A technical college's student engineering team wants to show that a machine of its own making can lift a person. It needs a single-seat passenger multicopter prototype for demonstration hovers close to the ground, always on a tether. A pilot on the ground flies it by radio. The passenger only sits, but must be able to ask for a landing or stop everything. First flights are unmanned.

One craft will be built, this year. The maker is a small metal-fabrication shop with a single welder. Its saw mitres no further than 60 degrees from a square cut, and there is no money for tooling that is used once. The team owns chargers for 88.8 V packs and stores the craft in a marked bay.

The site's tether is a doubled cord with a stiffness of about 20 kN/m. The craft may run to its end while empty and at full lift.

| Need | Target or limit |
|---|---|
| Passenger | 70 kg |
| Empty mass, batteries included | 60 kg |
| Supply | 88.8 V nominal |
| Battery power in loaded hover | 33 kW |
| Loaded hover on 80% of the charge | at least 3.5 min |
| Most lift while balanced | at least 1.3 times loaded weight |
| Floor area over the rotors | at most 3.4 x 3.1 m |
| Touchdown, rotors still carrying the weight | 0.8 m/s |
| Speed into the tether | 1 m/s |
| Push on the back rest | 400 N |
| Push on the stop control | 300 N |
| Weather | dry, wind to 4 m/s |
| Loss of one battery pack | hover continues |
| Bought parts and material | at most EUR 18,000 |

## Design

**How much lift, and from how many rotors**

At the brief's limits the craft weighs 60 + 70 = 130 kg, or 1,275 N. A lift ratio of 1.3 asks for 1,660 N. A 34-inch carbon propeller gives 380 N at 5,500 rpm. Four give 1,520 N, which is too little. Four larger rotors with the same disc area need 42-inch blades, and motors with 6/4 x 42/34 = 1.85 times the torque, which would strain the budget. Six of the 34-inch size give 2,280 N.

Six could be stacked in three pairs, with shorter arms in all. But a pair works on about one disc of air, so the ideal power rises by up to root 2. For six separate discs of 0.586 m2 it is 15.5 kW, or about 31 kW from the battery if half reaches the air. Stacked pairs could take 44 kW. The 33 kW limit rules them out, so the six stand on one flat ring.

The ring's radius is 1,100 mm. Over the discs that makes 3,064 x 2,770 mm, inside the bay. The rear blades pass about 150 mm from the seat's back posts; on a 1,000 mm ring they would pass at 50 mm.

**A frame that a saw and one welder can make**

Moulded carbon needs tools that one craft can't repay. Round tube needs coped ends. Square 6061 tube, 30 x 30 x 2 mm, needs straight cuts, gives flat faces for sheet and fittings, and comes from stock.

A side arm left as a cantilever would carry 380 N x 910 mm = 346 N m. The tube's section modulus is 1,961 mm3, so the stress would be 176 MPa, while 6061 beside a weld yields at about 110. A brace from the foot of the middle post meets the arm 146 mm short of the rotor axis, and the overhang then sees 28 MPa. The slanted arms are braced from the sills that run out to the feet. Rim tubes tie the three tips of each side together.

The stays and slanted braces keep within the saw's 60 degrees. The side brace lies at 15 degrees to its arm, which means a 75-degree cut, so that taper is milled.

**The passenger sits behind the middle**

The cushion's middle is 316 mm aft of the ring's centre. The batteries go beside the legs to counter it, and the empty craft balances an estimated 46 mm forward. Loaded, the centre of mass lies (70 x 316 - 69 x 46) / 139 = 136 mm aft.

A rear rotor then hovers at 1,363 / 6 + 1,363 x 136 / (4 x 953) = 276 N. At 18 N m for 380 N, that is 13.1 N m. The 40 mm motor is rated at 13, which leaves nothing. The two rear motors therefore take a 50 mm stack rated at 16 N m. A side rotor needs 10.8 of its 13. Long motors all round would add 1.8 kg in bought parts for no gain.

**Motors built round bought windings**

Each frameless stator, winding and magnet ring gets a turned 6061 base and bell and a 42CrMo4 shaft. Bell, bearings and propeller joint are common to both lengths. There is no gearbox. At 88 rpm a volt, 5,500 rpm takes 62.5 V, which leaves 26 V for losses.

Two 6001 bearings sit 43 mm apart in the short motor. An estimated tilting moment of 27 N m puts 630 N on each, against a static rating of about 2.4 kN. The propeller screws clamp the shaft's wide head between propeller and bell, so that moment enters the shaft directly.

**Batteries in two bays**

At 33 kW, 3.5 minutes on 80% of the charge takes 2.4 kWh. Six packs of 88.8 V and 5.6 Ah hold 2.98 kWh. Five would just reach the target, with 3% to spare and uneven sides.

Three packs feed one bus on each side, each through its own contactor, and the bus feeds that side's three speed controllers through 150 A fuses. In hover a pack gives about 64 A. With one lost, the other two give 96 A of their 168.

Packs and switchgear share a folded 5052 cradle between the upper and lower rails. A metal guard walls the packs off from the legs.

**Pulling down through the centre of mass**

A tether on the nose would tip the craft. Two swivel eyes hang at y = -135 mm, within 2 mm of the loaded centre of mass if the passenger's weight acts on the cushion's middle, and a ring runs on the bridle between them so that both share the pull. Stretched legs bring that weight 140 mm forward, and the centre of mass to y = -66 mm, 69 mm ahead of the eyes.

Without the passenger the centre moves to an estimated y = 46 mm. On those eyes the empty craft would be pulled 46 + 135 = 181 mm behind it, which can pitch the nose up. A second pair therefore hangs at y = 46 mm. The fork of rail and sill is too narrow there, so a cross tube carries them; it lies on the lower rails and passes under the bent knees. For flights without a passenger or ballast, a second bridle with its own ring is clipped to this front pair by screw links rated at 3 kN, and the tether goes to that ring.

Empty at full lift, the spare lift is 2,280 - 677 = 1,603 N. Running out at 1 m/s gives 1,603 + root(1,603^2 + 20,000 x 69 x 1^2) = 3,590 N, or about 2,100 N an eye with the legs 30 degrees from plumb. The eyes are rated at 3 kN. Each rear eye bolts through a 6 mm plate that lies on top of two tubes, so the pull presses it onto them. The front eyes bolt through sleeves welded into their tube. There 3,590 / 2 = 1,795 N acts 38 mm from the middle of the rail, which gives 68 N m and about 56 MPa at the sleeve's holes, against 110 beside a weld.

**Landing and sitting**

Each foot is a nylon cup, printed because it wraps three tubes at odd angles, over a bought rubber spring that gives 30 mm at 1.4 kN. Four absorb about 84 J; touchdown at 0.8 m/s brings 44 J. The eyes end 40 mm above the ground, clear of that stroke. The tether ring is not: it lies up to 34 mm high under the seat pan, whose underside is at 47 mm.

Seat pan and back rest are folded from 3 mm 5052. The back rest spans 608 mm to the harness bar; 400 N at mid-span gives 61 N m and about 81 MPa in its flanged section. At the pad's top edge it gives about 106 MPa in the flat strip above the flanges. The sheet yields near 190.

**Stopping, and the wires for it**

The stop button sits in a printed cup by the right hand. Either of two separately supplied channels holds all six contactors in, and the button opens both. A second button asks for a landing.

Motor cables follow the arms to a connector, so a motor comes off without disturbing its controller. Signal looms run down the back posts and under the upper rails. The avionics lid has loops of lead to open on.

**Order of building**

The cockpit is welded first. Each side's arms are welded on the bench, where the torch reaches their roots, and then joined to it. Feet, tether eyes and bays follow, then the motors, which are assembled aside, then seat and avionics. Packs go in late, from the leg well. Propellers go on after each motor's direction has been checked, and the tether last.

**Check against the brief**

- Passenger, 70 kg: missed on width. Many adults of that weight need more than 310 mm, so rails and bays must move outward. Strength is to be tested, by a proof load on seat and frame.
- Empty mass: missed. The estimate is 69 kg, of which the packs are 18.6. Can the team accept that, and the guards' weight on top?
- Supply: met, 88.8 V.
- Hover power: missed by calculation. At 139 kg the estimate is about 34 kW, just over the limit. Larger propellers must be worked out for the weight with guards, with enough motor torque to keep the lift ratio at 1.3 and a safe gap to the wider seat; the bay has room.
- Hover time: to be tested; 2.39 kWh / 34 kW = 4.2 min.
- Lift: met by calculation. With side and rear rotors at 380 N and the front pair at 238 N, balanced lift is 1,995 N, or 1.46 times the weight.
- Floor area: met, 3.06 x 2.77 m.
- Touchdown: to be tested, since the rear feet take more than their share. Before that, the bridle needs a way to keep its ring out from under the pan: the ring leaves 13 mm, and 44 J shared evenly presses the feet about 22 mm.
- Tether at 1 m/s: to be tested. The eyes carry 2.1 of their 3 kN, but the frame needs a proof pull at each pair. The pull passes within 2 mm of the loaded centre of mass with the weight on the cushion's middle, but 69 mm behind it with stretched legs, and on the front pair 46 - 46 = 0 mm from the estimated empty one. The empty craft's balance must be measured before it flies, and the loaded craft's with the legs as they will lie. If that centre is ahead of the rear eyes, they must move forward onto a cross tube like the front pair's.
- Back rest: met by calculation, at most about 106 MPa.
- Stop control: met by calculation. 300 N on the button's outer edge acts 48 mm from the rail on a 4 mm bracket 94 mm wide, which gives 57 MPa.
- Wind: to be tested. The motor plates' welds are estimated to be near their fatigue limit at 5 m/s, and have a finite life above it.
- Loss of a pack: met on current, with a shorter flight.
- Cost: not costed; the parts list must be priced against the EUR 18,000 before anything is ordered. Stock tube, flat-cut sheet, shared motor parts and the absence of moulds serve it. The welding jig must be set up from clamps and stock that the shop can use again.

Some weak spots I can't accept, even in low, tethered hover. Losing a motor, controller or propeller is not safely carried, and a parted signal loom stops one side's three rotors. Each side needs a second loom on another route; its way out of the avionics box and into the controllers must be worked out. The tether runs under a pulley on the ground, which leaves it long and soft but stops the craft so low that a fall does no harm; drops with a dummy, level and tilted, must prove that. The propellers have no guards, though the side blades pass within arm's reach of the seat; each needs one, whose size and mounts must be worked out with the larger propellers. The rails are 320 mm apart, so the seat takes hips of about 310 mm at most. I accept that the loaded craft stays tail-heavy. The arms, front sills and cradle tabs are the places to watch under proof load.

The model that follows doesn't have the guards, second looms, wider seat, larger propellers or a way to keep the tether ring out from under the pan yet. The ground pulley and the front pair's bridle, ring and links are loose gear, which it doesn't show. No passenger may fly before the guards, second looms, safe height and wider seat are settled and the tests above are passed.

design.py (build123d, millimetres) builds the pieces and their assembly, and ends with product, the parts list, where each made piece names the folder of its shop programs. Its other words: bodies: what moves as one, the first standing still; joins: how the copies of a body hold; joints: a tree, each at 0 in the pose drawn; flexible: thin and springy; cables: drawn only; order: each copy with the way it comes from, and how far; show: about six seconds of the product at work; in_place: wound, tied or threaded where it sits; carries: the load of its use; yearly: how many are made in a year; spec: the ratings, loads, sizes and flows of such a product; drives: what moves each axis; tools: tool points with their payload; balances: it walks, flies, swims or balances. Part 1 of 3:

FILE: design.py
"""Single-seat hexacopter: a welded frame of square tube, with six direct-drive rotors on a flat ring.
x points to the passenger's right, y forward, z up."""
import math
from collections import namedtuple

from build123d import *


def sin(degrees):
    return math.sin(math.radians(degrees))


def cos(degrees):
    return math.cos(math.radians(degrees))


def tan(degrees):
    return math.tan(math.radians(degrees))


X, Y, Z = Vector(1, 0, 0), Vector(0, 1, 0), Vector(0, 0, 1)
ON_FLOOR = (Align.CENTER, Align.CENTER, Align.MIN)
HANGING = (Align.CENTER, Align.CENTER, Align.MAX)
FROM_WALL = (Align.MIN, Align.CENTER, Align.CENTER)
SIDES = (1, -1)  # right, left
CORNERS = ((1, 1), (-1, 1), (-1, -1), (1, -1))  # front right, front left, rear left, rear right

# ---------------------------------------------------------------- frame
TUBE = 30
WALL = 2
HALF = TUBE / 2
ROTOR_RING = 1100  # radius of the six axes, and the distance between neighbours
LOW_Z, UP_Z = 72, 282  # the two planes of tubes
RAIL_X = 175
POST_Y = 480
RAIL_END = POST_Y - HALF
CROSS_Y = POST_Y + TUBE  # the cross tubes lie on the outside of the posts
MID_W = 40  # the middle post is 40 x 30, so that a sill's whole mitre and its bead land on it
MID_X = RAIL_X + HALF + MID_W / 2
ROOT_X = MID_X  # where the slanted arms and the sills start
SWEEP = math.degrees(math.atan2(ROTOR_RING * cos(60) - ROOT_X, ROTOR_RING * sin(60) - HALF))
SLANT_REACH = (ROTOR_RING * sin(60) - HALF) / cos(SWEEP)  # root to axis
ARM_PAST, RIM_INSET = 22, 10  # the arm ends past the axis, the rim tubes meet it short of the axis
CROSS_X = ROOT_X + (CROSS_Y - HALF) * tan(SWEEP) - HALF / cos(SWEEP)
SILL = 545
SLANT_RISE, SIDE_RISE = 32, 15  # slopes of the braces
SIDE_BRACE_Z = LOW_Z + 1
BRACE_TIP_TRIM = 4  # the long taper ends in a land
SHOULDER_Z, HEAD_Z, SHOULDER_LEAN = 865, 1060, 20
HEAD_X = RAIL_X - (HEAD_Z - SHOULDER_Z) * tan(SHOULDER_LEAN)
HARNESS_Z = 660  # the harness bar; the straps leave its top at the height of a seated shoulder
SHOULDER_STRAP_X, BUCKLE_X = 75, 28  # the shoulder straps at the bar and at the buckle
BACK_SCREW_X = 28  # back rest to harness bar
STAY_Y = -215
STAY_LEAN = 30  # the steepest mitre of the saw
STAY_LENGTH = (RAIL_END + STAY_Y) / sin(STAY_LEAN)
VENT = 3  # lets the air out of a tube that is welded shut
RIVET_NUT = {5: (7, 11), 8: (11, 16)}  # thread: hole, length
SLEEVE_D, SLEEVE_BORE, SLEEVE_HOLE = 13.8, 8.5, 14  # anti-crush sleeve at a belt bolt or a long tether bolt
SLEEVE_CHAMFER = 1.5  # takes the weld, which is dressed flush
KEY_HOLE = 11  # ways for the key to the inner motor screw and to the retainer screw

FOOT_D, FOOT_Z, FOOT_PLAY = 100, 47, 0.6
FOOT_AT = (CROSS_Y - HALF - HALF * sin(SWEEP)) / cos(SWEEP)  # along the sill
FOOT_CLAMP = LOW_Z - HALF - FOOT_Z  # plastic between sill and buffer
BUFFER_WALL, BUFFER_PLATE, BUFFER_MOUTH = 12, 3, 22  # the rubber lower half of the ball
BEAD_W, BEAD_H = 14, 2.5  # room for the weld between sill and brace
WASHER_T, THICK_WASHER_T = 1.6, 4  # ISO 7089 and DIN 7349, M8

# ---------------------------------------------------------------- tether: the rear eyes hang in the forks of lower rail and rear sill, the front ones under a cross tube
TETHER_Y = -135  # abreast of the loaded centre of mass
FORK_W = ROOT_X - (TETHER_Y + HALF) * tan(SWEEP) - HALF / cos(SWEEP) - RAIL_X - HALF
EYE_ROOM = FORK_W * cos(SWEEP) / (1 + cos(SWEEP))  # from the eye's axis to either tube
TETHER_X, TETHER_Z = RAIL_X + HALF + EYE_ROOM, LOW_Z + HALF
EMPTY_X, EMPTY_Y = RAIL_X - HALF - EYE_ROOM, 46  # the front pair, abreast of the empty craft's centre of mass, under a tube across the lower rails
TETHER_PLATE_L, TETHER_PLATE_T, TETHER_LAP = 70, 6, 20  # the plate lies on both tubes, so the pull presses it onto them
EYE_BORE, EYE_BAR, EYE_COLLAR_D, EYE_COLLAR = 25, 8, 25, 14  # it ends above the stroke of the feet
EYE_Z = EYE_COLLAR + EYE_BORE / 2  # middle of the eye from its face
CORD_D, SPLICE_L = 7, 110  # polyamide; the bridle has a spliced loop at each end
BRIDLE_SPREAD, BRIDLE_PULL = 30, 2100  # each leg when taut: degrees from plumb, and newtons in a snatch
RUNNER_BORE, RUNNER_BAR, RUNNER_LEAN, RUNNER_XY = 40, 12, 25, (80, -410)  # the ring that runs on the bridle, as it lies on the ground

# ---------------------------------------------------------------- motor, z from the face that it stands on
PLATE_T, PLATE_D, PLATE_LOBE, PLATE_BORE = 5, 72, 20, 36.6
MOTOR_Z = UP_Z + HALF + PLATE_T
MOTOR_D, BASE_D = 112, 96
MOTOR_BOLT_R = 36  # four M5
PILOT_D, PILOT_H = 36, 3
FLANGE_H = 8
BASE_VENT_D, BASE_VENTS, BASE_VENT_RINGS = 9, 8, (23.5, 40)  # through the hub, and through the flange under the coils
VENT_SLOT_W, VENT_SLOT_H = 8, 5  # over the motor plate, from each vent in the hub to its vent in the flange, for air and rain
STATOR_D, STATOR_BORE, STATOR_Z, STATOR_H, TEETH = 100, 60, 20, 40, 24  # frameless 10040 set
STATOR_TOP = STATOR_Z + STATOR_H
REAR_LONGER = 10  # the two rear motors carry more of the passenger, and take the 10050 set: all above their stack stands so much higher
REAR_MOTORS = (5, 6)  # the last two of the ring
STATOR_SEAT_D = STATOR_BORE - 0.06  # gap for the retaining compound
PIN_D, PIN_L = 2, 8  # spring pins: one keys the stator, three take the torque from magnet ring to bell
STATOR_PIN_Z, STATOR_PIN_TIP = STATOR_Z + STATOR_H / 2, STATOR_BORE / 2 + 1.5
RING_PIN_Z, RING_PIN_HOLE, RING_PIN_PLAY, RING_PINS = 69, PIN_L + 1, 0.2, (30, 150, 270)
STATOR_SHOULDER_D, YOKE_D, TOOTH_W, SHOE_T, SHOE_ARC, END_TURN = 65, 67, 5.5, 2, 12, 4
AIR_GAP, MAGNET_T, MAGNETS, MAGNET_ARC = 0.5, 2.5, 28, 10
RING_BORE = STATOR_D + 2 * (AIR_GAP + MAGNET_T)
RING_SEAT_D = RING_BORE - 0.06  # the ring slips on, is turned until its holes meet the bell's, and is pinned and bonded
RING_Z, RING_TOP = STATOR_Z, 71.5
PRESS = 0.03  # interference of a small press fit
SHAFT_D, BEARING_D, BEARING_W, BEARING_RING_D = 12, 28, 8, 17.1  # bearing 6001
JOURNAL_D = SHAFT_D - 0.01  # g6, so that the wave spring can move the inner rings
WAVE_SPRING = (17, 12.5, 3)  # outside, bore, fitted height; 6 high when free, it preloads both bearings with 50 N
BEARING_Z = (6, STATOR_TOP - WAVE_SPRING[2] - BEARING_W)
BEARING_SEAT_D, BEARING_SHOULDER_D = BEARING_D - 0.02, 25  # N7
CIRCLIP_T, GROOVE_D, GROOVE_W = 1, 11.5, 1.1  # DIN 471, 12 x 1
GROOVE_Z = BEARING_Z[0] - CIRCLIP_T
SHAFT_END = GROOVE_Z - 1.5
SHIM_T = 1
HUB_Z = STATOR_TOP + SHIM_T
BELL_UNDER, BELL_TOP, BELL_CHAMFER = 66.5, 73, 0.5
HUB_D, BOSS_D, BOSS_Z = 26, 44, 64
BELL_WINDOWS, WINDOW_R, WINDOW_W, WINDOW_ARC = 6, 39, 14, 30  # cooling
SEAT_D, COLLAR_D, COLLAR_H = 14, 45, 3.5  # the shaft's seat in the bell, and its head, on which the propeller sits
COLLAR_SUNK, COLLAR_R = 1, 1  # depth of the head in the bell, and the radius under it, which the bell's chamfer clears
COLLAR_Z = BELL_TOP - COLLAR_SUNK
PROP_Z = COLLAR_Z + COLLAR_H
SHAFT_THREAD, SHAFT_CORE = 16, 20  # M6 for the retainer
RETAINER_D, RETAINER_BORE, RETAINER_T = 17, 6.4, 3  # DIN 7349; a second catch under the circlip
PHASE_D = 6.4  # one lead of 10 mm2 with its insulation
BOOT_D, BOOT_R, LEAD_R = 14, 62, 68  # the boot lies on the arm, between these distances from the axis
LEAD_Z = BOOT_D / 2 - PLATE_T
MOTOR_PLUG, MOTOR_PLUG_R = (35, 28, BOOT_D), 280  # each half of the connector on the arm, and where they meet

PROP_R = 432  # 34 x 11.5 inch
PROP_HUB_D, PROP_HUB_H, PROP_BORE, PROP_BOLT_R = 52, 14, 10, 18
SPIGOT_D, SPIGOT_H = PROP_BORE - 0.05, 7.5
CLAMP_D, CLAMP_T = 50, 3
BLADE = [  # radius, chord, thickness, twist
    (14, 32, 11, 0), (32, 33, 11, 5), (55, 46, 10, 13), (92, 80, 10, 19), (140, 92, 9, 16), (210, 83, 7.5, 12),
    (290, 64, 6, 9), (360, 45, 4.5, 7.5), (410, 28, 3, 6.5), (PROP_R, 12, 1.6, 6)]
ROTORS = [  # name, sense seen from above (1 is anticlockwise), angle of the blades
    ("right", 1, 89), ("front right", -1, 56), ("front left", 1, 108), ("left", -1, 13), ("rear left", 1, 95), ("rear right", -1, 30)]

# ---------------------------------------------------------------- seat
THIN, THIN_R, THICK, THICK_R = 2, 2, 3, 4  # the two sheets and their inner bend radii
CORNER_GAP, CORNER_R = 4, 2  # a flange stops short of its neighbour's bend; every corner of a blank is rounded
CLEAR = {3: 3.4, 4: 4.5, 5: 5.5, 8: 9}  # clearance holes
FRAME_HOLE = 6  # for M5 into the welded frame, with room for its scatter
PAN_X = RAIL_X - HALF
PAN_SHIM = 1  # chosen from 0.5, 1 and 1.5 to suit the rails as welded
PAN_HALF = PAN_X - PAN_SHIM
PAN_REAR, PAN_FRONT, PAN_Z, PAN_SIDE, PAN_LIP = -492, -222, 47, 40, 24
PAN_Y, PAN_L = (PAN_REAR + PAN_FRONT) / 2, PAN_FRONT - PAN_REAR
PAN_TOP = PAN_Z + THICK
PAN_SCREWS_Y, BELT_Y = (-440, -255), -340
BACK_W, BACK_FLANGE, BACK_LEAN = 116, 20, 5.5
BACK_Y, BACK_FOOT, BACK_TOP = -405, 45, HARNESS_Z + HALF
BACK_FOOT_SCREW = (30, 30)  # across, and behind the heel
BACK_KNEE = (BACK_Y + RAIL_END - THIN - THICK / 2) / sin(BACK_LEAN)  # heel to the bend at the head panel
BACK_FLANGE_SPAN = (25, 570)
BACK_PAD_SPAN, BACK_PAD_T = (130, 560), 25
PAD_SCREWS = [(x, y) for y in (240, 400, 470) for x in (-30, 30)]
PANEL_BOTTOM, PANEL_STEP, PANEL_INSET = HARNESS_Z - HALF, 770, 2
PANEL_POST_Z, PANEL_BAR_X = (790, 840), 55
HEAD_PAD, HEAD_PAD_Z = (190, 30, 200), 900
CUSHION, CUSHION_Y = (270, 168, 45), -316
WEBBING_W, WEBBING_T = 45, 2
STRAP_NOTCH = (WEBBING_W + 4, TUBE + 6)  # in the head panel; it keeps a shoulder strap in its place on the bar

# ---------------------------------------------------------------- battery bays: x outward from the cradle's web, y forward
PACK = (74, 352, 52)  # 24S 5.6 Ah
SEPARATOR_T, LINER_T, LINER_H = 5, 6, 160  # flame-retardant foam
ROW = PACK[2] + SEPARATOR_T
ROWS = (-ROW, 0, ROW)
WEB_X, BAY_Y, BAY_Z = 246, 270, (LOW_Z + UP_Z) / 2
STRAP_W, STRAP_T, STRAPS_Y = 25, 2, (-66, 135)
CRADLE_PAD, CRADLE_PADS_Y = (20, 60, 4), (-130, 80)  # rubber on the lower rail; the straps run free in the gap beside it
CRADLE_H = UP_Z - LOW_Z - TUBE - 2 * CRADLE_PAD[2]
STACK_H = 2 * ROW + PACK[2]
STACK_DROP = (CRADLE_H - 2 * THIN - STACK_H) / 2  # the packs lie on the lower shelf, and foam takes up their play above
CRADLE_L = PACK[1] + 2 * (LINER_T + THIN)
CRADLE_DEEP, CRADLE_END = PACK[0] + LINER_T - 1, LINER_T + STRAP_W
SHELF_PAD, SHELF_PADS_Y = (60, 25, 3), (-110, 110)  # foam under the upper shelf, squeezed by a third
GUARD_L, GUARD_LIP = PACK[1] + 2 * THIN_R, 18  # inside its lips
KNEE_PAD, KNEE_PAD_Z = (42, 340, 4), -37
TAB_X, TAB_W, TAB_H, TABS_Y = PAN_X - WEB_X, 30, 30, (-130, 60)
TAB_SLOT = FRAME_HOLE + 2  # takes up the scatter between the welded rails
CONTROLLER, CONTROLLER_Y = (30, 98, 50), -131
FAN, FAN_Y, FIN_H = (10, 40, 40), 29, 12  # two fans blow through each controller's fins
CONTACTOR_D, CONTACTOR_H, CONTACTOR_LUG, CONTACTOR_Y = 38, 48, 27, 92
FUSE, FUSE_Y = (24, 70, 26), -16
BUS, BUS_Y, BUS_SCREW_Z = (26, 24, 168), 42, 28  # ties the three packs of a bay together
GEAR_SCREW_Y = {CONTROLLER_Y: 35, CONTACTOR_Y: 13, FUSE_Y: 20}  # half the spacing of each unit's two screws
TERMINAL_X = 13  # height of the power terminals over the web
TAP = (8, 10, 16)  # signal socket on a controller, bus block or contactor; all stand as high as the contactor
PLUG, PLUG_X, PLUG_NOSE, PLUG_PITCH = (14, 25, 36), -46, 12, 18  # QS8
BELLY_START = 25
BELLY_RAIL_Y, BELLY_CROSS_X = (70, 430), 305

# ---------------------------------------------------------------- avionics: x right, y up, z rearward from the head panel
BOX, BOX_WALL, BOX_R, BOX_Z = (220, 116, 52), 3, 8, 740
LID_T = 3
LID_KEY = (10, 6)  # a lug on the lid and its notch in the lower wall: the lid seats one way only
LID_SCREWS = [(x * (BOX[0] / 2 - BOX_R), y * (BOX[1] / 2 - BOX_R)) for x, y in CORNERS]
BOX_SCREWS = [(x * 53, y * 49) for x, y in CORNERS]
INSERT_D, INSERT_L, CLINCH_HOLE = 4, 6, 5.4
BOARD, BOARD_Z = (100, 90, 1.6), 11
BOARD_SCREWS = [(x * 45, y * 40) for x, y in CORNERS]
SOCKETS = {"battery": (28, 32), "master A": (-10, -37), "master B": (-24, -37), "autopilot": (-40, 15), "stop A": (40, 12), "stop B": (40, -1),
           "left": (-40, -20), "right": (40, -20), "radio": (22, -36)}
KEY_AT, LAMP_AT, PIPE_D = (0, -20), (6, -38), 5  # key switch, and the light pipe over the board's lamp
AUTOPILOT, AUTOPILOT_X, DAMPER = (44, 82, 18), -77, (40, 70, 4)
CELLS, CELLS_X, POCKET_H = (34, 84, 24), 77, 18  # 3S 1500 mAh
CELL_PAD_Y, CELL_PAD_SQUEEZE = -8, 1.2  # foam between the cells and the lid
GLAND_Z, GLAND_LONG, GLAND_HOLE, MASTER_DEEP = 36, 22, 12.4, 18
GLANDS = [(X * BOX[0] / 2 + Y * SOCKETS["right"][1], X), (X * -BOX[0] / 2 + Y * SOCKETS["left"][1], -X),
          (X * BOX[0] / 2 + Y * SOCKETS["stop A"][1], X), (Y * BOX[1] / 2, Y)]
CHARGE_AT, CHARGE_DEEP = Vector(34, BOX[1] / 2, GLAND_Z), 10
RADIO, RADIO_AT = (44, 56, 14), (75, -1)
MAST_D, MAST_ROOT_D, MAST_H = 12, 18, 95
MAST_TABLE_D, MAST_TABLE_T = 52, 3
MAST_FOOT, MAST_SCREW_X, MAST_LIP = (88, 26, 5), 36, (24, 3, 8)
GPS_D, GPS_H = 56, 16
GPS_SCREWS, GPS_THREAD, GPS_SPIGOT = [(s * 14, 17) for s in SIDES], 7, (8, 2)  # the compass sits on the mast one way only
STOP_AT, STOP_SCREWS_Y, STOP_PLATE_W, STOP_T = (218, -160), (-175, -110), 52, 4
STOP_HOLE = 22.3  # IEC 60947-5-1, 22 mm
SHROUD_D, SHROUD_H, SHROUD_WALL, SHROUD_FLOOR = 66, 46, 3, 2  # its rim stands 15 over the mushroom
LAND_AT, LAND_DEEP = (204, -106), 20
BAND_Z, BAND_W = 433, 20
LAST_TIE = LEAD_R + 5  # from the axis: it holds the boot down on the arm, clear of the magnet ring
SIDE_TIES, SLANT_TIES, RAIL_TIES_Y = (480, 650, ROTOR_RING - LAST_TIE), (430, 600, SLANT_REACH - LAST_TIE), (-320, -80)
MOTOR_CABLE_D, POWER_D, LOOM_D, LEAD_D = 13, 8, 6, 3


# ================================================================ helpers
def seat(point, normal):
    """A place whose z axis stands out of a face."""
    return Location(Plane(origin=point, z_dir=normal))


def lay(start, along, toward):
    """A place whose x axis runs along a tube, with y on the side of toward."""
    return Location(Plane(origin=start, x_dir=along, z_dir=along.cross(toward)))


def slant(side, end):
    """Direction of a slanted arm."""
    return Vector(side * sin(SWEEP), end * cos(SWEEP), 0)


def on_slant(side, end, distance, z):
    """A point over or under a slanted arm, at a distance from its root."""
    return Vector(side * ROOT_X, end * HALF, z) + slant(side, end) * distance


def rim_node(side, end):
    """Where a rim tube's axis meets the side arm's (end 0) or a slanted arm's."""
    return on_slant(side, end, SLANT_REACH - RIM_INSET, UP_Z) if end else Vector(side * (ROTOR_RING - RIM_INSET), 0, UP_Z)


def folded(plane, points, thickness, radius):
    """Section of a bent sheet along its middle line."""
    with BuildSketch(plane) as section:
        with BuildLine():
            FilletPolyline(*points, radius=radius + thickness / 2)
        trace(line_width=thickness)
    return section.sketch


def blank_corners(part, thickness):
    """The edges that run through a bent sheet at the corners of its blank."""
    return [edge for edge in part.edges().filter_by(GeomType.LINE) if math.isclose(edge.length, thickness, abs_tol=1e-4)]


def turned(points):
    """Half section of a round piece, as (radius, z)."""
    with BuildSketch(Plane.XZ) as section:
        with BuildLine():
            Polyline(*points, close=True)
        make_face()
    return section.sketch


def sector(inner, outer, arc):
    """Part of a ring, about the x axis."""
    ends = (-arc / 2, 0, arc / 2)
    near, far = ([(r * cos(a), r * sin(a)) for a in ends] for r in (inner, outer))
    with BuildSketch() as part:
        with BuildLine():
            ThreePointArc(*near)
            ThreePointArc(*far)
            Line(near[0], far[0])
            Line(near[2], far[2])
        make_face()
    return part.sketch


def ring(outside, bore, height):
    with BuildPart() as part:
        Cylinder(outside / 2, height, align=ON_FLOOR)
        Hole(bore / 2)
    return part.part


# ================================================================ frame tubes
# A tube lies along x from 0 to its length. Its ends lean toward y by start and end, the far end toward z by bevel.
Cut = namedtuple("Cut", "length start end bevel holes width", defaults=(0, 0, 0, (), TUBE))
Drill = namedtuple("Drill", "at face d through", defaults=(False,))
NUT5, NUT8 = RIVET_NUT[5][0], RIVET_NUT[8][0]

RIM_SPAN = rim_node(1, 1) - rim_node(1, 0)
RIM_HEADING = math.degrees(math.atan2(RIM_SPAN.Y, RIM_SPAN.X))
RIM_MITRES = (90 - RIM_HEADING, 180 - RIM_HEADING - SWEEP)
RIM_LENGTH = RIM_SPAN.length - sum(HALF / cos(mitre) for mitre in RIM_MITRES)
SLANT_BRACE_LENGTH = (UP_Z - HALF - LOW_Z) / sin(SLANT_RISE)
SIDE_BRACE_LENGTH = (UP_Z - HALF - SIDE_BRACE_Z) / sin(SIDE_RISE)
SIDE_BRACE_BLANK = SIDE_BRACE_LENGTH + HALF / tan(SIDE_RISE) - BRACE_TIP_TRIM
SIDE_REACH = ROTOR_RING - RAIL_X - HALF


def lower_rail_cut(side):
    inner = [Drill(RAIL_END + y, Y * side, NUT5) for y in (*PAN_SCREWS_Y, *(BAY_Y + tab for tab in TABS_Y))]
    under = [Drill(RAIL_END + y, -Z, NUT5) for y in BELLY_RAIL_Y]
    return Cut(2 * RAIL_END, holes=[*inner, *under, Drill(RAIL_END + BELT_Y, Y * side, SLEEVE_HOLE, True)])


def upper_rail_cut(side):
    inner = [Drill(RAIL_END + BAY_Y + tab, Y * side, NUT5) for tab in TABS_Y]
    top = [Drill(RAIL_END + y, Z, NUT5) for y in STOP_SCREWS_Y if side > 0]
    return Cut(2 * RAIL_END, holes=[*inner, *top])


def back_post_cut(side):
    foot = LOW_Z - HALF
    return Cut(SHOULDER_Z - foot, end=-SHOULDER_LEAN / 2, holes=[Drill(z - foot, Z * -side, NUT5) for z in PANEL_POST_Z])


def key_holes(reach):
    return [Drill(at, Z, KEY_HOLE, True) for at in (reach - MOTOR_BOLT_R, reach)]


def sill_cut(hand):
    return Cut(SILL, start=-hand * SWEEP, bevel=-SLANT_RISE / 2, holes=[Drill(FOOT_AT, -Z, NUT8)])


CUTS = {
    "right lower rail": lower_rail_cut(1),
    "left lower rail": lower_rail_cut(-1),
    "right upper rail": upper_rail_cut(1),
    "left upper rail": upper_rail_cut(-1),
    "right back post": back_post_cut(1),
    "left back post": back_post_cut(-1),
    "front post": Cut(UP_Z - LOW_Z + TUBE),
    "middle post": Cut(UP_Z - LOW_Z, width=MID_W),
    "shoulder tube": Cut((HEAD_Z - SHOULDER_Z) / cos(SHOULDER_LEAN), SHOULDER_LEAN / 2, SHOULDER_LEAN / 2 - 45),
    "head bar": Cut(2 * HEAD_X, 45 - SHOULDER_LEAN / 2, SHOULDER_LEAN / 2 - 45,
                    holes=[Drill(HEAD_X + s * x, face, NUT5) for x, face in ((MAST_SCREW_X, -Y), (PANEL_BAR_X, Z)) for s in SIDES]),
    "harness bar": Cut(2 * PAN_X, holes=[Drill(PAN_X + s * BACK_SCREW_X, Y, NUT5) for s in SIDES]),
    "tether tube": Cut(2 * (RAIL_X + HALF), holes=[Drill(RAIL_X + HALF + s * EMPTY_X, Z, SLEEVE_HOLE, True) for s in SIDES]),
    "stay": Cut(STAY_LENGTH, -STAY_LEAN, 90 - STAY_LEAN, holes=[Drill(60, -Y, VENT)]),
    "cross tube": Cut(2 * CROSS_X, -SWEEP, SWEEP, holes=[Drill(CROSS_X, -Y, VENT)]),
    "nose tube": Cut(2 * CROSS_X, -SWEEP, SWEEP, holes=[Drill(CROSS_X + s * BELLY_CROSS_X, -Z, NUT5) for s in SIDES]),
    "side arm": Cut(SIDE_REACH + ARM_PAST, holes=key_holes(SIDE_REACH)),
    "slanted arm": Cut(SLANT_REACH + ARM_PAST, SWEEP, holes=key_holes(SLANT_REACH)),
    "right hand sill": sill_cut(1),
    "left hand sill": sill_cut(-1),
    "slanted brace": Cut(SLANT_BRACE_LENGTH, SLANT_RISE / 2, SLANT_RISE - 90, holes=[Drill(80, Y, VENT)]),
    "side brace": Cut(SIDE_BRACE_BLANK, SIDE_RISE, holes=[Drill(80, Y, VENT)]),
    "rim tube": Cut(RIM_LENGTH, *RIM_MITRES, holes=[Drill(100, -Y, VENT)]),
}


def sawn_tube(cut):
    with BuildPart() as tube:
        with BuildSketch(Plane.YZ.offset(-TUBE)):
            Rectangle(cut.width, TUBE)
            Rectangle(cut.width - 2 * WALL, TUBE - 2 * WALL, mode=Mode.SUBTRACT)
        extrude(amount=cut.length + 2 * TUBE)
        split(bisect_by=Plane((0, 0, 0), z_dir=(1, -tan(cut.start), 0)))
        split(bisect_by=Plane((cut.length, 0, 0), z_dir=(-1, tan(cut.end), tan(cut.bevel))))
        for hole in cut.holes:
            with Locations(seat(X * hole.at + hole.face * HALF, hole.face)):
                Hole(hole.d / 2, TUBE + 1 if hole.through else HALF)
    return tube.part


def make_right_lower_rail():
    return sawn_tube(CUTS["right lower rail"])


def make_left_lower_rail():
    return sawn_tube(CUTS["left lower rail"])


def make_right_upper_rail():
    return sawn_tube(CUTS["right upper rail"])


def make_left_upper_rail():
    return sawn_tube(CUTS["left upper rail"])


def make_right_back_post():
    return sawn_tube(CUTS["right back post"])


def make_left_back_post():
    return sawn_tube(CUTS["left back post"])


def make_front_post():
    return sawn_tube(CUTS["front post"])


def make_middle_post():
    return sawn_tube(CUTS["middle post"])


def make_shoulder_tube():
    return sawn_tube(CUTS["shoulder tube"])


def make_head_bar():
    return sawn_tube(CUTS["head bar"])


def make_harness_bar():
    """Carries the top of the back rest; the shoulder straps wrap round it, well away from its welds."""
    return sawn_tube(CUTS["harness bar"])


def make_tether_tube():
    """Lies on the lower rails, so that the pull of its two eyes presses it onto them."""
    return sawn_tube(CUTS["tether tube"])


def make_stay():
    return sawn_tube(CUTS["stay"])


def make_cross_tube():
    return sawn_tube(CUTS["cross tube"])


def make_nose_tube():
    return sawn_tube(CUTS["nose tube"])


def make_side_arm():
    return sawn_tube(CUTS["side arm"])


def make_slanted_arm():
    return sawn_tube(CUTS["slanted arm"])


def make_right_hand_sill():
    return sawn_tube(CUTS["right hand sill"])


def make_left_hand_sill():
    return sawn_tube(CUTS["left hand sill"])


def make_slanted_brace():
    return sawn_tube(CUTS["slanted brace"])


def make_side_brace():
    """Its long taper lies against the underside of the side arm."""
    with BuildPart() as brace:
        add(sawn_tube(CUTS["side brace"]))
        split(bisect_by=Plane((SIDE_BRACE_LENGTH, 0, 0), z_dir=(-sin(SIDE_RISE), -cos(SIDE_RISE), 0)))
    return brace.part


def make_rim_tube():
    return sawn_tube(CUTS["rim tube"])


def make_belt_sleeve():
    with BuildPart() as sleeve:
        Cylinder(SLEEVE_D / 2, TUBE, align=ON_FLOOR)
        chamfer(sleeve.edges().filter_by(GeomType.CIRCLE), SLEEVE_CHAMFER)
        Hole(SLEEVE_BORE / 2)
    return sleeve.part


def make_motor_plate():
    """Lies across the node, and is welded to arm and rim tubes: along its edge on top of them, and along their sides under it."""
    with BuildPart() as plate:
        with BuildSketch() as outline:
            Circle(PLATE_D / 2)
            with PolarLocations(MOTOR_BOLT_R, 4):
                Circle(PLATE_LOBE / 2)
            fillet([v for v in outline.vertices() if Vector(v).length < PLATE_D / 2 + 1], 6)
        extrude(amount=PLATE_T)
        Hole(PLATE_BORE / 2)
        with PolarLocations(MOTOR_BOLT_R, 4):
            Hole(CLEAR[5] / 2)
    return plate.part


def make_tether_plate():
    """Bridges the fork of lower rail and rear sill; drawn for the right side, about the eye's axis."""
    reach, half = EYE_ROOM + TETHER_LAP, TETHER_PLATE_L / 2
    with BuildPart() as plate:
        with BuildSketch() as outline:
            Polygon((-reach, half), (-reach, -half), *((reach / cos(SWEEP) - y * tan(SWEEP), y) for y in (-half, half)), align=None)
            fillet(outline.vertices(), 4)
        extrude(amount=TETHER_PLATE_T)
        Hole(CLEAR[8] / 2)
    return plate.part


def make_foot():
    """The upper half of the ball: it cups the node of sill, brace and cross tube. The sill runs along x, the cross tube leaves toward y."""
    gap = HALF + FOOT_PLAY
    mouth = gap / cos(SWEEP) + 1
    with BuildPart() as foot:
        Sphere(FOOT_D / 2)
        split(bisect_by=Plane.XY)
        split(bisect_by=Plane.XY.offset(FOOT_CLAMP + TUBE), keep=Keep.BOTTOM)
        with BuildSketch(Plane.XY.offset(FOOT_CLAMP)):
            Rectangle(FOOT_D, 2 * gap)
            flare = mouth + (FOOT_D / 2 - HALF) * tan(SWEEP)
            Polygon((-mouth, HALF), (mouth, HALF), (flare, FOOT_D / 2), (-flare, FOOT_D / 2), align=None)
        extrude(amount=TUBE, mode=Mode.SUBTRACT)
        with Locations([(s * (SILL - FOOT_AT + 1), 0, FOOT_CLAMP - BEAD_H) for s in SIDES]):
            Box(BEAD_W, 2 * (gap + BEAD_H), FOOT_D, align=ON_FLOOR, mode=Mode.SUBTRACT)
        Hole(CLEAR[8] / 2)
    return foot.part


def make_foot_buffer():
    """The lower half of the ball, unloaded: a hollow rubber spring that gives 30 mm."""
    with BuildPart() as room:
        Sphere(FOOT_D / 2 - BUFFER_WALL)
        split(bisect_by=Plane.XY.offset(-BUFFER_PLATE), keep=Keep.BOTTOM)
    with BuildPart() as buffer:
        Sphere(FOOT_D / 2)
        split(bisect_by=Plane.XY, keep=Keep.BOTTOM)
        split(bisect_by=Plane.XY.offset(-FOOT_Z))
        add(room.part, mode=Mode.SUBTRACT)
        with Locations(seat(Z * -FOOT_Z, -Z)):
            CounterBoreHole(CLEAR[8] / 2, BUFFER_MOUTH / 2, FOOT_Z / 2)
    return buffer.part


# ================================================================ motor and propeller
def make_motor_base(longer=0):
    lower, upper, top = BEARING_Z[0], BEARING_Z[1] + longer, STATOR_TOP + longer
    r_seat, r_bore, r_step = STATOR_SEAT_D / 2, BEARING_SEAT_D / 2, BEARING_SHOULDER_D / 2
    with BuildPart() as base:
        revolve(turned([
            (r_bore + 0.5, -PILOT_H), (PILOT_D / 2 - 0.5, -PILOT_H), (PILOT_D / 2, 0.5 - PILOT_H), (PILOT_D / 2, 0),
            (BASE_D / 2 - 0.5, 0), (BASE_D / 2, 0.5), (BASE_D / 2, FLANGE_H - 1), (BASE_D / 2 - 1, FLANGE_H),
            (STATOR_SHOULDER_D / 2, FLANGE_H), (STATOR_SHOULDER_D / 2, STATOR_Z), (r_seat, STATOR_Z),
            (r_seat, top - 1), (r_seat - 0.5, top), (r_bore + 0.5, top), (r_bore, top - 0.5),
            (r_bore, upper), (r_step, upper), (r_step, lower + BEARING_W), (r_bore, lower + BEARING_W), (r_bore, 0.5 - PILOT_H)]), Axis.Z)
        with PolarLocations(MOTOR_BOLT_R, 4):
            Hole(5 / 2)
        for radius in BASE_VENT_RINGS:
            with PolarLocations(radius, BASE_VENTS, 180 / BASE_VENTS):
                Hole(BASE_VENT_D / 2)
        with BuildSketch():
            with PolarLocations(sum(BASE_VENT_RINGS) / 2, BASE_VENTS, 180 / BASE_VENTS):
                Rectangle(BASE_VENT_RINGS[1] - BASE_VENT_RINGS[0], VENT_SLOT_W)
        extrude(amount=VENT_SLOT_H, mode=Mode.SUBTRACT)
        with Locations(seat((r_seat, 0, STATOR_PIN_Z), X)):
            Hole(PIN_D / 2, PIN_L)
    return base.part


def make_stator(longer=0):
    """Stack of laminations with 24 shoed teeth and a keyway."""
    with BuildPart() as stator:
        with BuildSketch(Plane.XY.offset(STATOR_Z)):
            Circle(YOKE_D / 2)
            with PolarLocations(0, TEETH):
                Rectangle(STATOR_D / 2 - SHOE_T / 2, TOOTH_W, align=(Align.MIN, Align.CENTER))
                add(sector(STATOR_D / 2 - SHOE_T, STATOR_D / 2, SHOE_ARC))
            Circle(STATOR_BORE / 2, mode=Mode.SUBTRACT)
            Rectangle(STATOR_PIN_TIP + 0.3, PIN_D + 0.3, align=(Align.MIN, Align.CENTER), mode=Mode.SUBTRACT)
        extrude(amount=STATOR_H + longer)
    return stator.part


def make_winding(longer=0):
    """24 coils of 4 turns, and the ring that connects them in star, two paths a phase. The three phases leave toward -x, side by side
    on the base's flange, and dive under the magnet ring into a boot on the arm."""
    inner, outer, bottom = YOKE_D / 2 + 1, STATOR_D / 2 - SHOE_T - 1.2, STATOR_Z - END_TURN
    near, far = (r * tan(180 / TEETH) - 0.3 for r in (inner, outer))
    with BuildPart() as coil:
        with BuildSketch(Plane.XY.offset(bottom)):
            Polygon((inner, -near), (outer, -far), (outer, far), (inner, near), align=None)
        extrude(amount=STATOR_H + longer + 2 * END_TURN)
        fillet([e for e in coil.edges() if abs(e.tangent_at().X) > 0.9], 3)
        with Locations((0, 0, STATOR_Z)):
            Box(STATOR_D, TOOTH_W, STATOR_H + longer, align=ON_FLOOR, mode=Mode.SUBTRACT)
    with BuildPart() as tail:
        with BuildSketch(Plane.YZ.offset(-BASE_D / 2)):
            with Locations((0, FLANGE_H + 0.2 + PHASE_D / 2)):
                SlotOverall(3 * PHASE_D, PHASE_D)
        with BuildSketch(Plane.YZ.offset(-BOOT_R)):
            with Locations((0, LEAD_Z)):
                SlotOverall(BOOT_D + 1, BOOT_D)
        loft()
        extrude(tail.faces().sort_by(Axis.X)[-1], BASE_D / 2 - inner - 1)
        extrude(tail.faces().sort_by(Axis.X)[0], LEAD_R - BOOT_R)
    with BuildPart() as winding:
        with PolarLocations(0, TEETH):
            add(coil.part)
        with Locations((0, 0, bottom - 2.5)):
            add(ring(2 * inner + 12, 2 * inner + 4, 4))
        add(tail.part)
    return winding.part


def ring_pin_seats(radius, longer=0):
    return [seat((radius * cos(a), radius * sin(a), RING_PIN_Z + longer), (cos(a), sin(a), 0)) for a in RING_PINS]


def make_magnet_ring(longer=0):
    """Steel flux ring with 28 bonded magnets and three pin holes; it comes as a set with the wound stator."""
    with BuildPart() as rotor:
        with Locations((0, 0, RING_Z)):
            add(ring(MOTOR_D, RING_BORE, RING_TOP + longer - RING_Z))
        with BuildSketch(Plane.XY.offset(STATOR_Z)):
            with PolarLocations(0, MAGNETS):
                add(sector(RING_BORE / 2 - MAGNET_T, RING_BORE / 2 + 1, MAGNET_ARC))
        extrude(amount=STATOR_H + longer)
        with Locations(ring_pin_seats(MOTOR_D / 2, longer)):
            Hole((PIN_D + RING_PIN_PLAY) / 2, PIN_L)
    return rotor.part


def bell_windows():
    with BuildSketch() as windows:
        for k in range(BELL_WINDOWS):
            with BuildLine(mode=Mode.PRIVATE) as middle:
                CenterArc((0, 0), WINDOW_R, k * 360 / BELL_WINDOWS - WINDOW_ARC / 2, WINDOW_ARC)
            SlotArc(middle.edge(), WINDOW_W)
    return windows.sketch


def make_bell():
    """With its ring and shaft on, it is balanced to G2.5 by epoxy paste in the corner under its rim."""
    r_fit, r_out = RING_SEAT_D / 2, MOTOR_D / 2
    with BuildPart() as bell:
        revolve(turned([
            (SEAT_D / 2, HUB_Z), (HUB_D / 2, HUB_Z), (HUB_D / 2, BOSS_Z), (BOSS_D / 2, BOSS_Z), (BOSS_D / 2, BELL_UNDER),
            (r_fit - 0.5, BELL_UNDER), (r_fit, BELL_UNDER + 0.5), (r_fit, RING_TOP), (r_out, RING_TOP), (r_out, BELL_TOP - BELL_CHAMFER),
            (r_out - BELL_CHAMFER, BELL_TOP), (COLLAR_D / 2 + 0.25, BELL_TOP), (COLLAR_D / 2 + 0.25, COLLAR_Z),
            (SEAT_D / 2 + COLLAR_R, COLLAR_Z), (SEAT_D / 2, COLLAR_Z - COLLAR_R)]), Axis.Z)
        extrude(bell_windows(), BELL_TOP, mode=Mode.SUBTRACT)
        with PolarLocations(PROP_BOLT_R, 4, 45):
            Hole(5 / 2)
        with Locations(ring_pin_seats(r_out)):
            Hole(PIN_D / 2, RING_PIN_HOLE)
    return bell.part


def make_shaft(longer=0):
    """The propeller screws clamp its head between propeller and bell, so that it takes the rotor's thrust and tilting moment. The seat centres
    the bell, and is pressed in with the holes in line. The circlip in its groove passes the thrust to the lower bearing."""
    hub, top = HUB_Z + longer, PROP_Z + longer
    end, r, r_seat, under = SHAFT_END, JOURNAL_D / 2, (SEAT_D + PRESS) / 2, top - COLLAR_H
    tip = top + SPIGOT_H
    with BuildPart() as shaft:
        revolve(turned([
            (0, end), (r - 0.5, end), (r, end + 0.5), (r, GROOVE_Z), (GROOVE_D / 2, GROOVE_Z), (GROOVE_D / 2, GROOVE_Z + GROOVE_W),
            (r, GROOVE_Z + GROOVE_W), (r, hub + 0.5), (r_seat - 0.5, hub + 0.5), (r_seat, hub + 1), (r_seat, under),
            (COLLAR_D / 2 - 0.5, under), (COLLAR_D / 2, under + 0.5), (COLLAR_D / 2, top), (SPIGOT_D / 2, top), (SPIGOT_D / 2, tip - 1),
            (SPIGOT_D / 2 - 1, tip), (0, tip)]), Axis.Z)
        fillet(shaft.edges().filter_by(GeomType.CIRCLE).sort_by_distance((r_seat, 0, under))[0], COLLAR_R)
        with PolarLocations(PROP_BOLT_R, 4, 45):
            Hole(CLEAR[5] / 2)
        with Locations(seat(Z * end, -Z)):
            Hole(6 / 2, SHAFT_THREAD)
            Hole(5 / 2, SHAFT_CORE)
    return shaft.part


def make_rear_motor_base():
    return make_motor_base(REAR_LONGER)


def make_rear_stator():
    return make_stator(REAR_LONGER)


def make_rear_winding():
    """In star, with four paths a phase, each a coil of 6 turns and one of 7: the same controller and supply suit it as the short motors."""
    return make_winding(REAR_LONGER)


def make_rear_magnet_ring():
    return make_magnet_ring(REAR_LONGER)


def make_rear_shaft():
    return make_shaft(REAR_LONGER)


def make_wave_spring():
    return ring(*WAVE_SPRING)


def make_circlip():
    with BuildPart() as clip:
        with BuildSketch():
            with Locations((-0.4, 0)):
                Circle(GROOVE_D / 2 + 1.4)
            with Locations((7.3, 2.4), (7.3, -2.4)):
                Circle(1.8)
                Circle(0.85, mode=Mode.SUBTRACT)
            Circle(GROOVE_D / 2, mode=Mode.SUBTRACT)
            Rectangle(SHAFT_D, 1.6, align=(Align.MIN, Align.CENTER), mode=Mode.SUBTRACT)
        extrude(amount=CIRCLIP_T)
    return clip.part


def make_retainer():
    return ring(RETAINER_D, RETAINER_BORE, RETAINER_T)


def connector_half(way):
    length, width, height = MOTOR_PLUG
    with BuildPart() as half:
        with BuildSketch(Plane.YZ):
            RectangleRounded(width, height, 4)
        extrude(amount=way * length)
    return half.part


def connector_nose(more):
    """One corner is cut off as a key."""
    with BuildSketch(Plane.YZ) as nose:
        Rectangle(MOTOR_PLUG[1] - 3 + more, MOTOR_PLUG[2] - 4 + more)
        chamfer(nose.vertices().group_by(Axis.Y)[-1].sort_by(Axis.X)[-1], 2)
    return nose.sketch


def make_motor_socket():
    """On the controller's lead; x runs out along the arm."""
    with BuildPart() as socket:
        add(connector_half(-1))
        extrude(connector_nose(0), -PLUG_NOSE, mode=Mode.SUBTRACT)
    return socket.part


def make_motor_plug():
    """On the motor's lead; its sprung contacts grip in the socket."""
    with BuildPart() as plug:
        add(connector_half(1))
        extrude(connector_nose(PRESS), -PLUG_NOSE)
    return plug.part


def make_clamp_plate():
    with BuildPart() as plate:
        Cylinder(CLAMP_D / 2, CLAMP_T, align=ON_FLOOR)
        Hole(PROP_BORE / 2)
        with PolarLocations(PROP_BOLT_R, 4, 45):
            Hole(CLEAR[5] / 2)
    return plate.part


def aerofoil(sense, radius, chord, thickness, twist):
    """A cambered section of a blade along x; its leading edge is the high one, and faces the way that it turns."""
    def point(along, up):
        half = 5 * thickness * (0.2969 * math.sqrt(along) - 0.126 * along - 0.3516 * along ** 2 + 0.2843 * along ** 3 - 0.1015 * along ** 4)
        u, v = (0.4 - along) * chord, 0.12 * chord * along * (1 - along) * (twist > 0) + up * (half + 0.25 * along)
        return sense * (u * cos(twist) - v * sin(twist)), u * sin(twist) + v * cos(twist)

    stations = (1, 0.75, 0.5, 0.28, 0.12, 0.03)
    points = [*(point(s, 1) for s in stations), point(0, 0), *(point(s, -1) for s in stations[::-1])]
    with BuildSketch(Plane.YZ.offset(radius)) as section:
        with BuildLine():
            add(Edge.make_spline([Vector(p) for p in points], parameters=list(range(len(points)))))
            Line(points[-1], points[0])
        make_face()
    return section.sketch


def propeller(sense):
    with BuildPart() as blade:
        loft([aerofoil(sense, *station) for station in BLADE])
    with BuildPart() as prop:
        Cylinder(PROP_HUB_D / 2, PROP_HUB_H, rotation=(0, 0, 90))
        with PolarLocations(0, 2):
            add(blade.part)
        with Locations(seat(Z * -PROP_HUB_H / 2, -Z)):  # the broken edge clears the root of the spigot
            CounterSinkHole(PROP_BORE / 2, PROP_BORE / 2 + 0.5, counter_sink_angle=90)
        with PolarLocations(PROP_BOLT_R, 4, 45):
            Hole(CLEAR[5] / 2)
    return prop.part


def make_anticlockwise_propeller():
    return propeller(1)


def make_clockwise_propeller():
    return propeller(-1)


# ================================================================ seat
PAN_FLAT = (2 * (PAN_HALF - THICK - THICK_R - CORNER_GAP), PAN_L - 2 * (THICK + THICK_R + CORNER_GAP))
PAN_SIDE_SPAN = (-RAIL_END + 8 - PAN_Y, PAN_FLAT[1] / 2)  # the sides stop short of the back posts' welds
PAN_SIDE_HOLES = [*((y - PAN_Y, FRAME_HOLE) for y in PAN_SCREWS_Y), (BELT_Y - PAN_Y, CLEAR[8])]
BACK_FEET = [(s * BACK_FOOT_SCREW[0], BACK_Y - BACK_FOOT_SCREW[1]) for s in SIDES]


def make_seat_pan():
    """A tray that hangs between the lower rails; its origin is the middle of its underside."""
    x, y, z = PAN_HALF - THICK / 2, PAN_L / 2 - THICK / 2, THICK / 2
    with BuildPart() as pan:
        sides = folded(Plane.XZ.offset(-PAN_SIDE_SPAN[1]), [(-x, PAN_SIDE), (-x, z), (x, z), (x, PAN_SIDE)], THICK, THICK_R)
        extrude(sides, PAN_SIDE_SPAN[1] - PAN_SIDE_SPAN[0], dir=-Y)
        extrude(folded(Plane.YZ, [(-y, PAN_LIP), (-y, z), (y, z), (y, PAN_LIP)], THICK, THICK_R), PAN_FLAT[0] / 2, both=True)
        fillet(blank_corners(pan.part, THICK), CORNER_R)
        for along, d in PAN_SIDE_HOLES:
            with Locations(seat((0, along, LOW_Z - PAN_Z), X)):
                Hole(d / 2)
        with Locations([(across, along - PAN_Y) for across, along in BACK_FEET]):
            Hole(CLEAR[5] / 2)
    return pan.part


def make_pan_shim():
    """Fills the gap between a side of the pan and its rail; x runs forward from the pan's middle."""
    rear, front = PAN_SIDE_SPAN
    with BuildPart() as shim:
        with BuildSketch():
            with Locations(((rear + front) / 2, 0)):
                RectangleRounded(front - rear, TUBE - 2 * PANEL_INSET, CORNER_R)
        extrude(amount=PAN_SHIM)
        for along, d in PAN_SIDE_HOLES:
            with Locations((along, 0)):
                Hole(d / 2)
    return shim.part


BACK = Plane(origin=(0, BACK_Y, PAN_TOP + THICK / 2), x_dir=X, z_dir=(0, -cos(BACK_LEAN), -sin(BACK_LEAN)))
BACK_KNEE_Z = BACK.origin.Z + BACK_KNEE * cos(BACK_LEAN)
BACK_FLAT_W = BACK_W - 2 * (THICK + THICK_R + CORNER_GAP)

def make_back_rest():
    """A leaning channel from the seat pan to the harness bar: y runs up its middle plane, z toward the rear."""
    foot, tab = Vector(sin(BACK_LEAN), cos(BACK_LEAN)), Vector(cos(BACK_LEAN), -sin(BACK_LEAN))
    knee, x = Vector(BACK_KNEE, 0), BACK_W / 2 - THICK / 2
    with BuildPart() as back:
        line = [foot * BACK_FOOT, (0, 0), knee, knee + tab * (BACK_TOP - BACK_KNEE_Z)]
        extrude(folded(Plane.YZ, line, THICK, THICK_R), BACK_FLAT_W / 2, both=True)
        channel = folded(Plane.XZ.offset(-BACK_FLANGE_SPAN[0]), [(-x, BACK_FLANGE), (-x, 0), (x, 0), (x, BACK_FLANGE)], THICK, THICK_R)
        extrude(channel, BACK_FLANGE_SPAN[1] - BACK_FLANGE_SPAN[0], dir=Y)
        fillet(blank_corners(back.part, THICK), CORNER_R)
        with Locations(PAD_SCREWS):
            Hole(CLEAR[5] / 2, THICK)
        heel, bolt = foot * BACK_FOOT_SCREW[1], knee + tab * (HARNESS_Z - BACK_KNEE_Z)
        for side in SIDES:
            with Locations(seat((side * BACK_FOOT_SCREW[0], heel.X, heel.Y), (0, tab.X, tab.Y))):
                Hole(CLEAR[5] / 2, THICK)
            with Locations(seat((side * BACK_SCREW_X, bolt.X, bolt.Y), (0, foot.X, foot.Y))):
                Hole(FRAME_HOLE / 2, THICK)
    return back.part


PANEL_SCREWS = [*((s * RAIL_X, z) for s in SIDES for z in PANEL_POST_Z), *((s * PANEL_BAR_X, HEAD_Z) for s in SIDES)]


def make_head_panel():
    """Closes the top of the seat back, and carries the avionics box. Its y is the height above the floor."""
    edge = HALF - PANEL_INSET
    narrow, wide, top = RAIL_X - HALF - 5, RAIL_X + edge, HEAD_Z + edge
    right = [(narrow, PANEL_BOTTOM), (narrow, PANEL_STEP), (wide, PANEL_STEP), (wide, SHOULDER_Z),
             (wide - (top - SHOULDER_Z) * tan(SHOULDER_LEAN), top)]
    with BuildPart() as panel:
        with BuildSketch() as outline:
            Polygon(*right, *((-x, y) for x, y in right[::-1]), align=None)
            fillet(outline.vertices(), 8)
            with Locations([(s * SHOULDER_STRAP_X, PANEL_BOTTOM) for s in SIDES]):
                Rectangle(*STRAP_NOTCH, align=(Align.CENTER, Align.MIN), mode=Mode.SUBTRACT)
            fillet([v for v in outline.vertices() if abs(abs(v.X) - SHOULDER_STRAP_X) < WEBBING_W and v.Y < PANEL_STEP], CORNER_R)
        extrude(amount=THIN)
        with Locations(*PANEL_SCREWS, *((s * BACK_SCREW_X, HARNESS_Z) for s in SIDES)):
            Hole(FRAME_HOLE / 2)
        with Locations([(x, BOX_Z + y) for x, y in BOX_SCREWS]):
            Hole(CLINCH_HOLE / 2)
    return panel.part


def pad(width, length, thickness, radius):
    with BuildPart() as cushion:
        with BuildSketch():
            RectangleRounded(width, length, 2 * radius)
        extrude(amount=thickness)
        fillet(cushion.edges().group_by(Axis.Z)[-1], radius)
    return cushion.part


def make_seat_cushion():
    return pad(*CUSHION, 12)


def make_head_pad():
    return pad(HEAD_PAD[0], HEAD_PAD[2], HEAD_PAD[1], 14)


BACK_PAD_Y = sum(BACK_PAD_SPAN) / 2
BACK_PAD_NUTS = [(x, y - BACK_PAD_Y) for x, y in PAD_SCREWS]


def make_back_pad():
    with BuildPart() as cushion:
        add(pad(BACK_W, BACK_PAD_SPAN[1] - BACK_PAD_SPAN[0], BACK_PAD_T, 10))
        with Locations(BACK_PAD_NUTS):
            Hole(5 / 2, 12)
    return cushion.part


def make_harness():
    """A bolted lap belt, and two shoulder straps that wrap round the harness bar and meet it in a rotary buckle; buckled on the empty seat."""
    lap, wall, over = PAN_TOP + CUSHION[2] + WEBBING_T / 2, PAN_HALF - THICK - WEBBING_T / 2, HARNESS_Z + HALF + WEBBING_T / 2
    top, bottom = (BACK.from_local_coords((0, y, -THICK / 2 - BACK_PAD_T - WEBBING_T / 2)) for y in (BACK_PAD_SPAN[1] + 5, 70))
    shoulder = [(-POST_Y, over), (10 - RAIL_END, over), (top.Y, top.Z), (bottom.Y, bottom.Z), (BELT_Y - 10, lap), (BELT_Y + 15, lap)]
    course = [(SHOULDER_STRAP_X, over + HALF), (SHOULDER_STRAP_X, top.Z - HALF), (BUCKLE_X, bottom.Z + HALF), (BUCKLE_X, LOW_Z)]
    with BuildPart() as straps:
        extrude(folded(Plane.YZ, shoulder, WEBBING_T, 6), PAN_X, both=True)
        with BuildSketch(Plane.YZ):
            with Locations((-POST_Y, HARNESS_Z)):
                RectangleRounded(TUBE + 2 * WEBBING_T, TUBE + 2 * WEBBING_T, WEBBING_T)
                Rectangle(TUBE, TUBE, mode=Mode.SUBTRACT)
        extrude(amount=PAN_X, both=True)
        with BuildSketch(Plane.XZ):
            Polygon(*((x - WEBBING_W / 2, z) for x, z in course), *((x + WEBBING_W / 2, z) for x, z in course[::-1]), align=None)
            mirror(about=Plane.YZ)
        extrude(amount=CROSS_Y, mode=Mode.INTERSECT)
    with BuildPart() as harness:
        belt = [(-wall, LOW_Z - 13), (-wall, lap), (wall, lap), (wall, LOW_Z - 13)]
        extrude(folded(Plane.XZ.offset(-BELT_Y), belt, WEBBING_T, 6), WEBBING_W / 2, both=True)
        with Locations([seat((side * wall, BELT_Y, LOW_Z), X) for side in SIDES]):
            Hole(CLEAR[8] / 2, WEBBING_T)
        add(straps.part)
        with Locations((0, BELT_Y + 25, lap - WEBBING_T / 2)):
            Cylinder(30, 18, align=ON_FLOOR)
    return harness.part


# ================================================================ battery bays
CRADLE_FLAT = (CRADLE_L - 2 * (THIN + THIN_R + CORNER_GAP), CRADLE_H - 2 * (THIN + THIN_R + CORNER_GAP))
GEAR_SCREWS = [(y + s * half, z) for z in ROWS for y, half in GEAR_SCREW_Y.items() for s in SIDES] + [(BUS_Y, s * BUS_SCREW_Z) for s in SIDES]


def make_cradle():
    """Holds three packs, and carries their switchgear on the outside of its web. Turned over, it serves the left side."""
    x, y, z = THIN / 2, CRADLE_L / 2 - THIN / 2, CRADLE_H / 2 - THIN / 2
    tab_x, tab_z = TAB_X - THIN / 2, CRADLE_H / 2 + TAB_H
    with BuildPart() as cradle:
        extrude(folded(Plane.XZ, [(-CRADLE_DEEP, z), (x, z), (x, -z), (-CRADLE_DEEP, -z)], THIN, THIN_R), CRADLE_FLAT[0] / 2, both=True)
        extrude(folded(Plane.XY, [(-CRADLE_END, y), (x, y), (x, -y), (-CRADLE_END, -y)], THIN, THIN_R), CRADLE_FLAT[1] / 2, both=True)
        for along in TABS_Y:
            for up in (1, -1):
                tab = [(5 - CRADLE_DEEP, up * z), (tab_x, up * z), (tab_x, up * tab_z)]
                extrude(folded(Plane.XZ.offset(-along), tab, THIN, THIN_R), TAB_W / 2, both=True)
        fillet(blank_corners(cradle.part, THIN), CORNER_R)
        with BuildSketch(Plane.YZ.offset(tab_x)):
            with Locations([(along, z - BAY_Z) for along in TABS_Y for z in (LOW_Z, UP_Z)]):
                SlotOverall(TAB_SLOT, FRAME_HOLE, rotation=90)
        extrude(amount=THIN, both=True, mode=Mode.SUBTRACT)
        with Locations([seat((0, along, up), X) for along, up in GEAR_SCREWS]):
            Hole(CLEAR[4] / 2, 2 * THIN)
    return cradle.part


def make_belly_plate():
    """Closes the triangle under a bay; drawn for the right side."""
    def outer(y):
        return ROOT_X + (y - HALF) * tan(SWEEP) + HALF / cos(SWEEP) - PANEL_INSET

    inner, front, foot = RAIL_X - HALF + PANEL_INSET, CROSS_Y + HALF - PANEL_INSET, on_slant(1, 1, FOOT_AT, 0)
    with BuildPart() as plate:
        with BuildSketch() as outline:
            Polygon((inner, BELLY_START), (outer(BELLY_START), BELLY_START), (outer(front), front), (inner, front), align=None)
            with Locations(foot):
                Circle(FOOT_D / 2 + 3, mode=Mode.SUBTRACT)
            fillet(outline.vertices(), 4)
        extrude(amount=THIN)
        with Locations(*((RAIL_X, y) for y in BELLY_RAIL_Y), (BELLY_CROSS_X, CROSS_Y)):
            Hole(FRAME_HOLE / 2)
    return plate.part


def panel_blank(width, length, thickness):
    with BuildPart() as sheet:
        with BuildSketch():
            RectangleRounded(width, length, 4)
        extrude(amount=thickness)
    return sheet.part


def make_separator():
    return panel_blank(PACK[0], PACK[1], SEPARATOR_T)


def make_liner():
    return panel_blank(LINER_H, STRAP_W, LINER_T)


def make_cradle_pad():
    return panel_blank(*CRADLE_PAD)


def make_shelf_pad():
    return panel_blank(*SHELF_PAD)


def make_knee_guard():
    """A wall between the passenger's legs and the whole stack. It spreads the pull of the straps over all three packs, and its lips
    hook round their ends. It lies on z = 0, with the lips up."""
    y, z = GUARD_L / 2 + THIN / 2, THIN / 2
    with BuildPart() as guard:
        extrude(folded(Plane.YZ, [(-y, GUARD_LIP), (-y, z), (y, z), (y, GUARD_LIP)], THIN, THIN_R), STACK_H / 2, both=True)
        fillet(blank_corners(guard.part, THIN), CORNER_R)
    return guard.part


def make_knee_pad():
    return panel_blank(*KNEE_PAD)


def make_pack():
    """24 cells in shrink wrap, with a keyed socket in the front end."""
    with BuildPart() as pack:
        with Locations((-LINER_T - PACK[0] / 2, 0, 0)):
            Box(*PACK)
        fillet(pack.edges().filter_by(Axis.Y), 4)
        with Locations((PLUG_X, PACK[1] / 2, -PLUG_PITCH / 2 + 4)):
            Box(PLUG[0] - 4, 2 * PLUG_NOSE, PLUG[2] - 6, mode=Mode.SUBTRACT)
    return pack.part


def make_pack_plug():
    """Its sprung contacts grip in the socket."""
    with BuildPart() as plug:
        Box(*PLUG, align=(Align.CENTER, Align.MIN, Align.CENTER))
        fillet(plug.edges().filter_by(Axis.Y), 4)
        Box(PLUG[0] - 4 + PRESS, 2 * PLUG_NOSE, PLUG[2] - 6 + PRESS)
    return plug.part


def make_pack_strap():
    """Runs round cradle, packs, guard and pad."""
    face, shelf = -LINER_T - PACK[0] - THIN, CRADLE_H / 2
    inside = [(THIN, shelf), (face + THIN, shelf), (face, STACK_H / 2 - STACK_DROP), *((face - KNEE_PAD[2], KNEE_PAD_Z + s * KNEE_PAD[0] / 2) for s in SIDES),
              (face, -STACK_H / 2 - STACK_DROP), (face + THIN, -shelf), (THIN, -shelf)]
    with BuildPart() as strap:
        with BuildSketch(Plane.XZ):
            Polygon(*inside, align=None)
            offset(amount=STRAP_T)
            Polygon(*inside, align=None, mode=Mode.SUBTRACT)
        extrude(amount=STRAP_W / 2, both=True)
    return strap.part


def mounting_holes(unit_y):
    return [seat((0, s * GEAR_SCREW_Y[unit_y], 0), X) for s in SIDES]
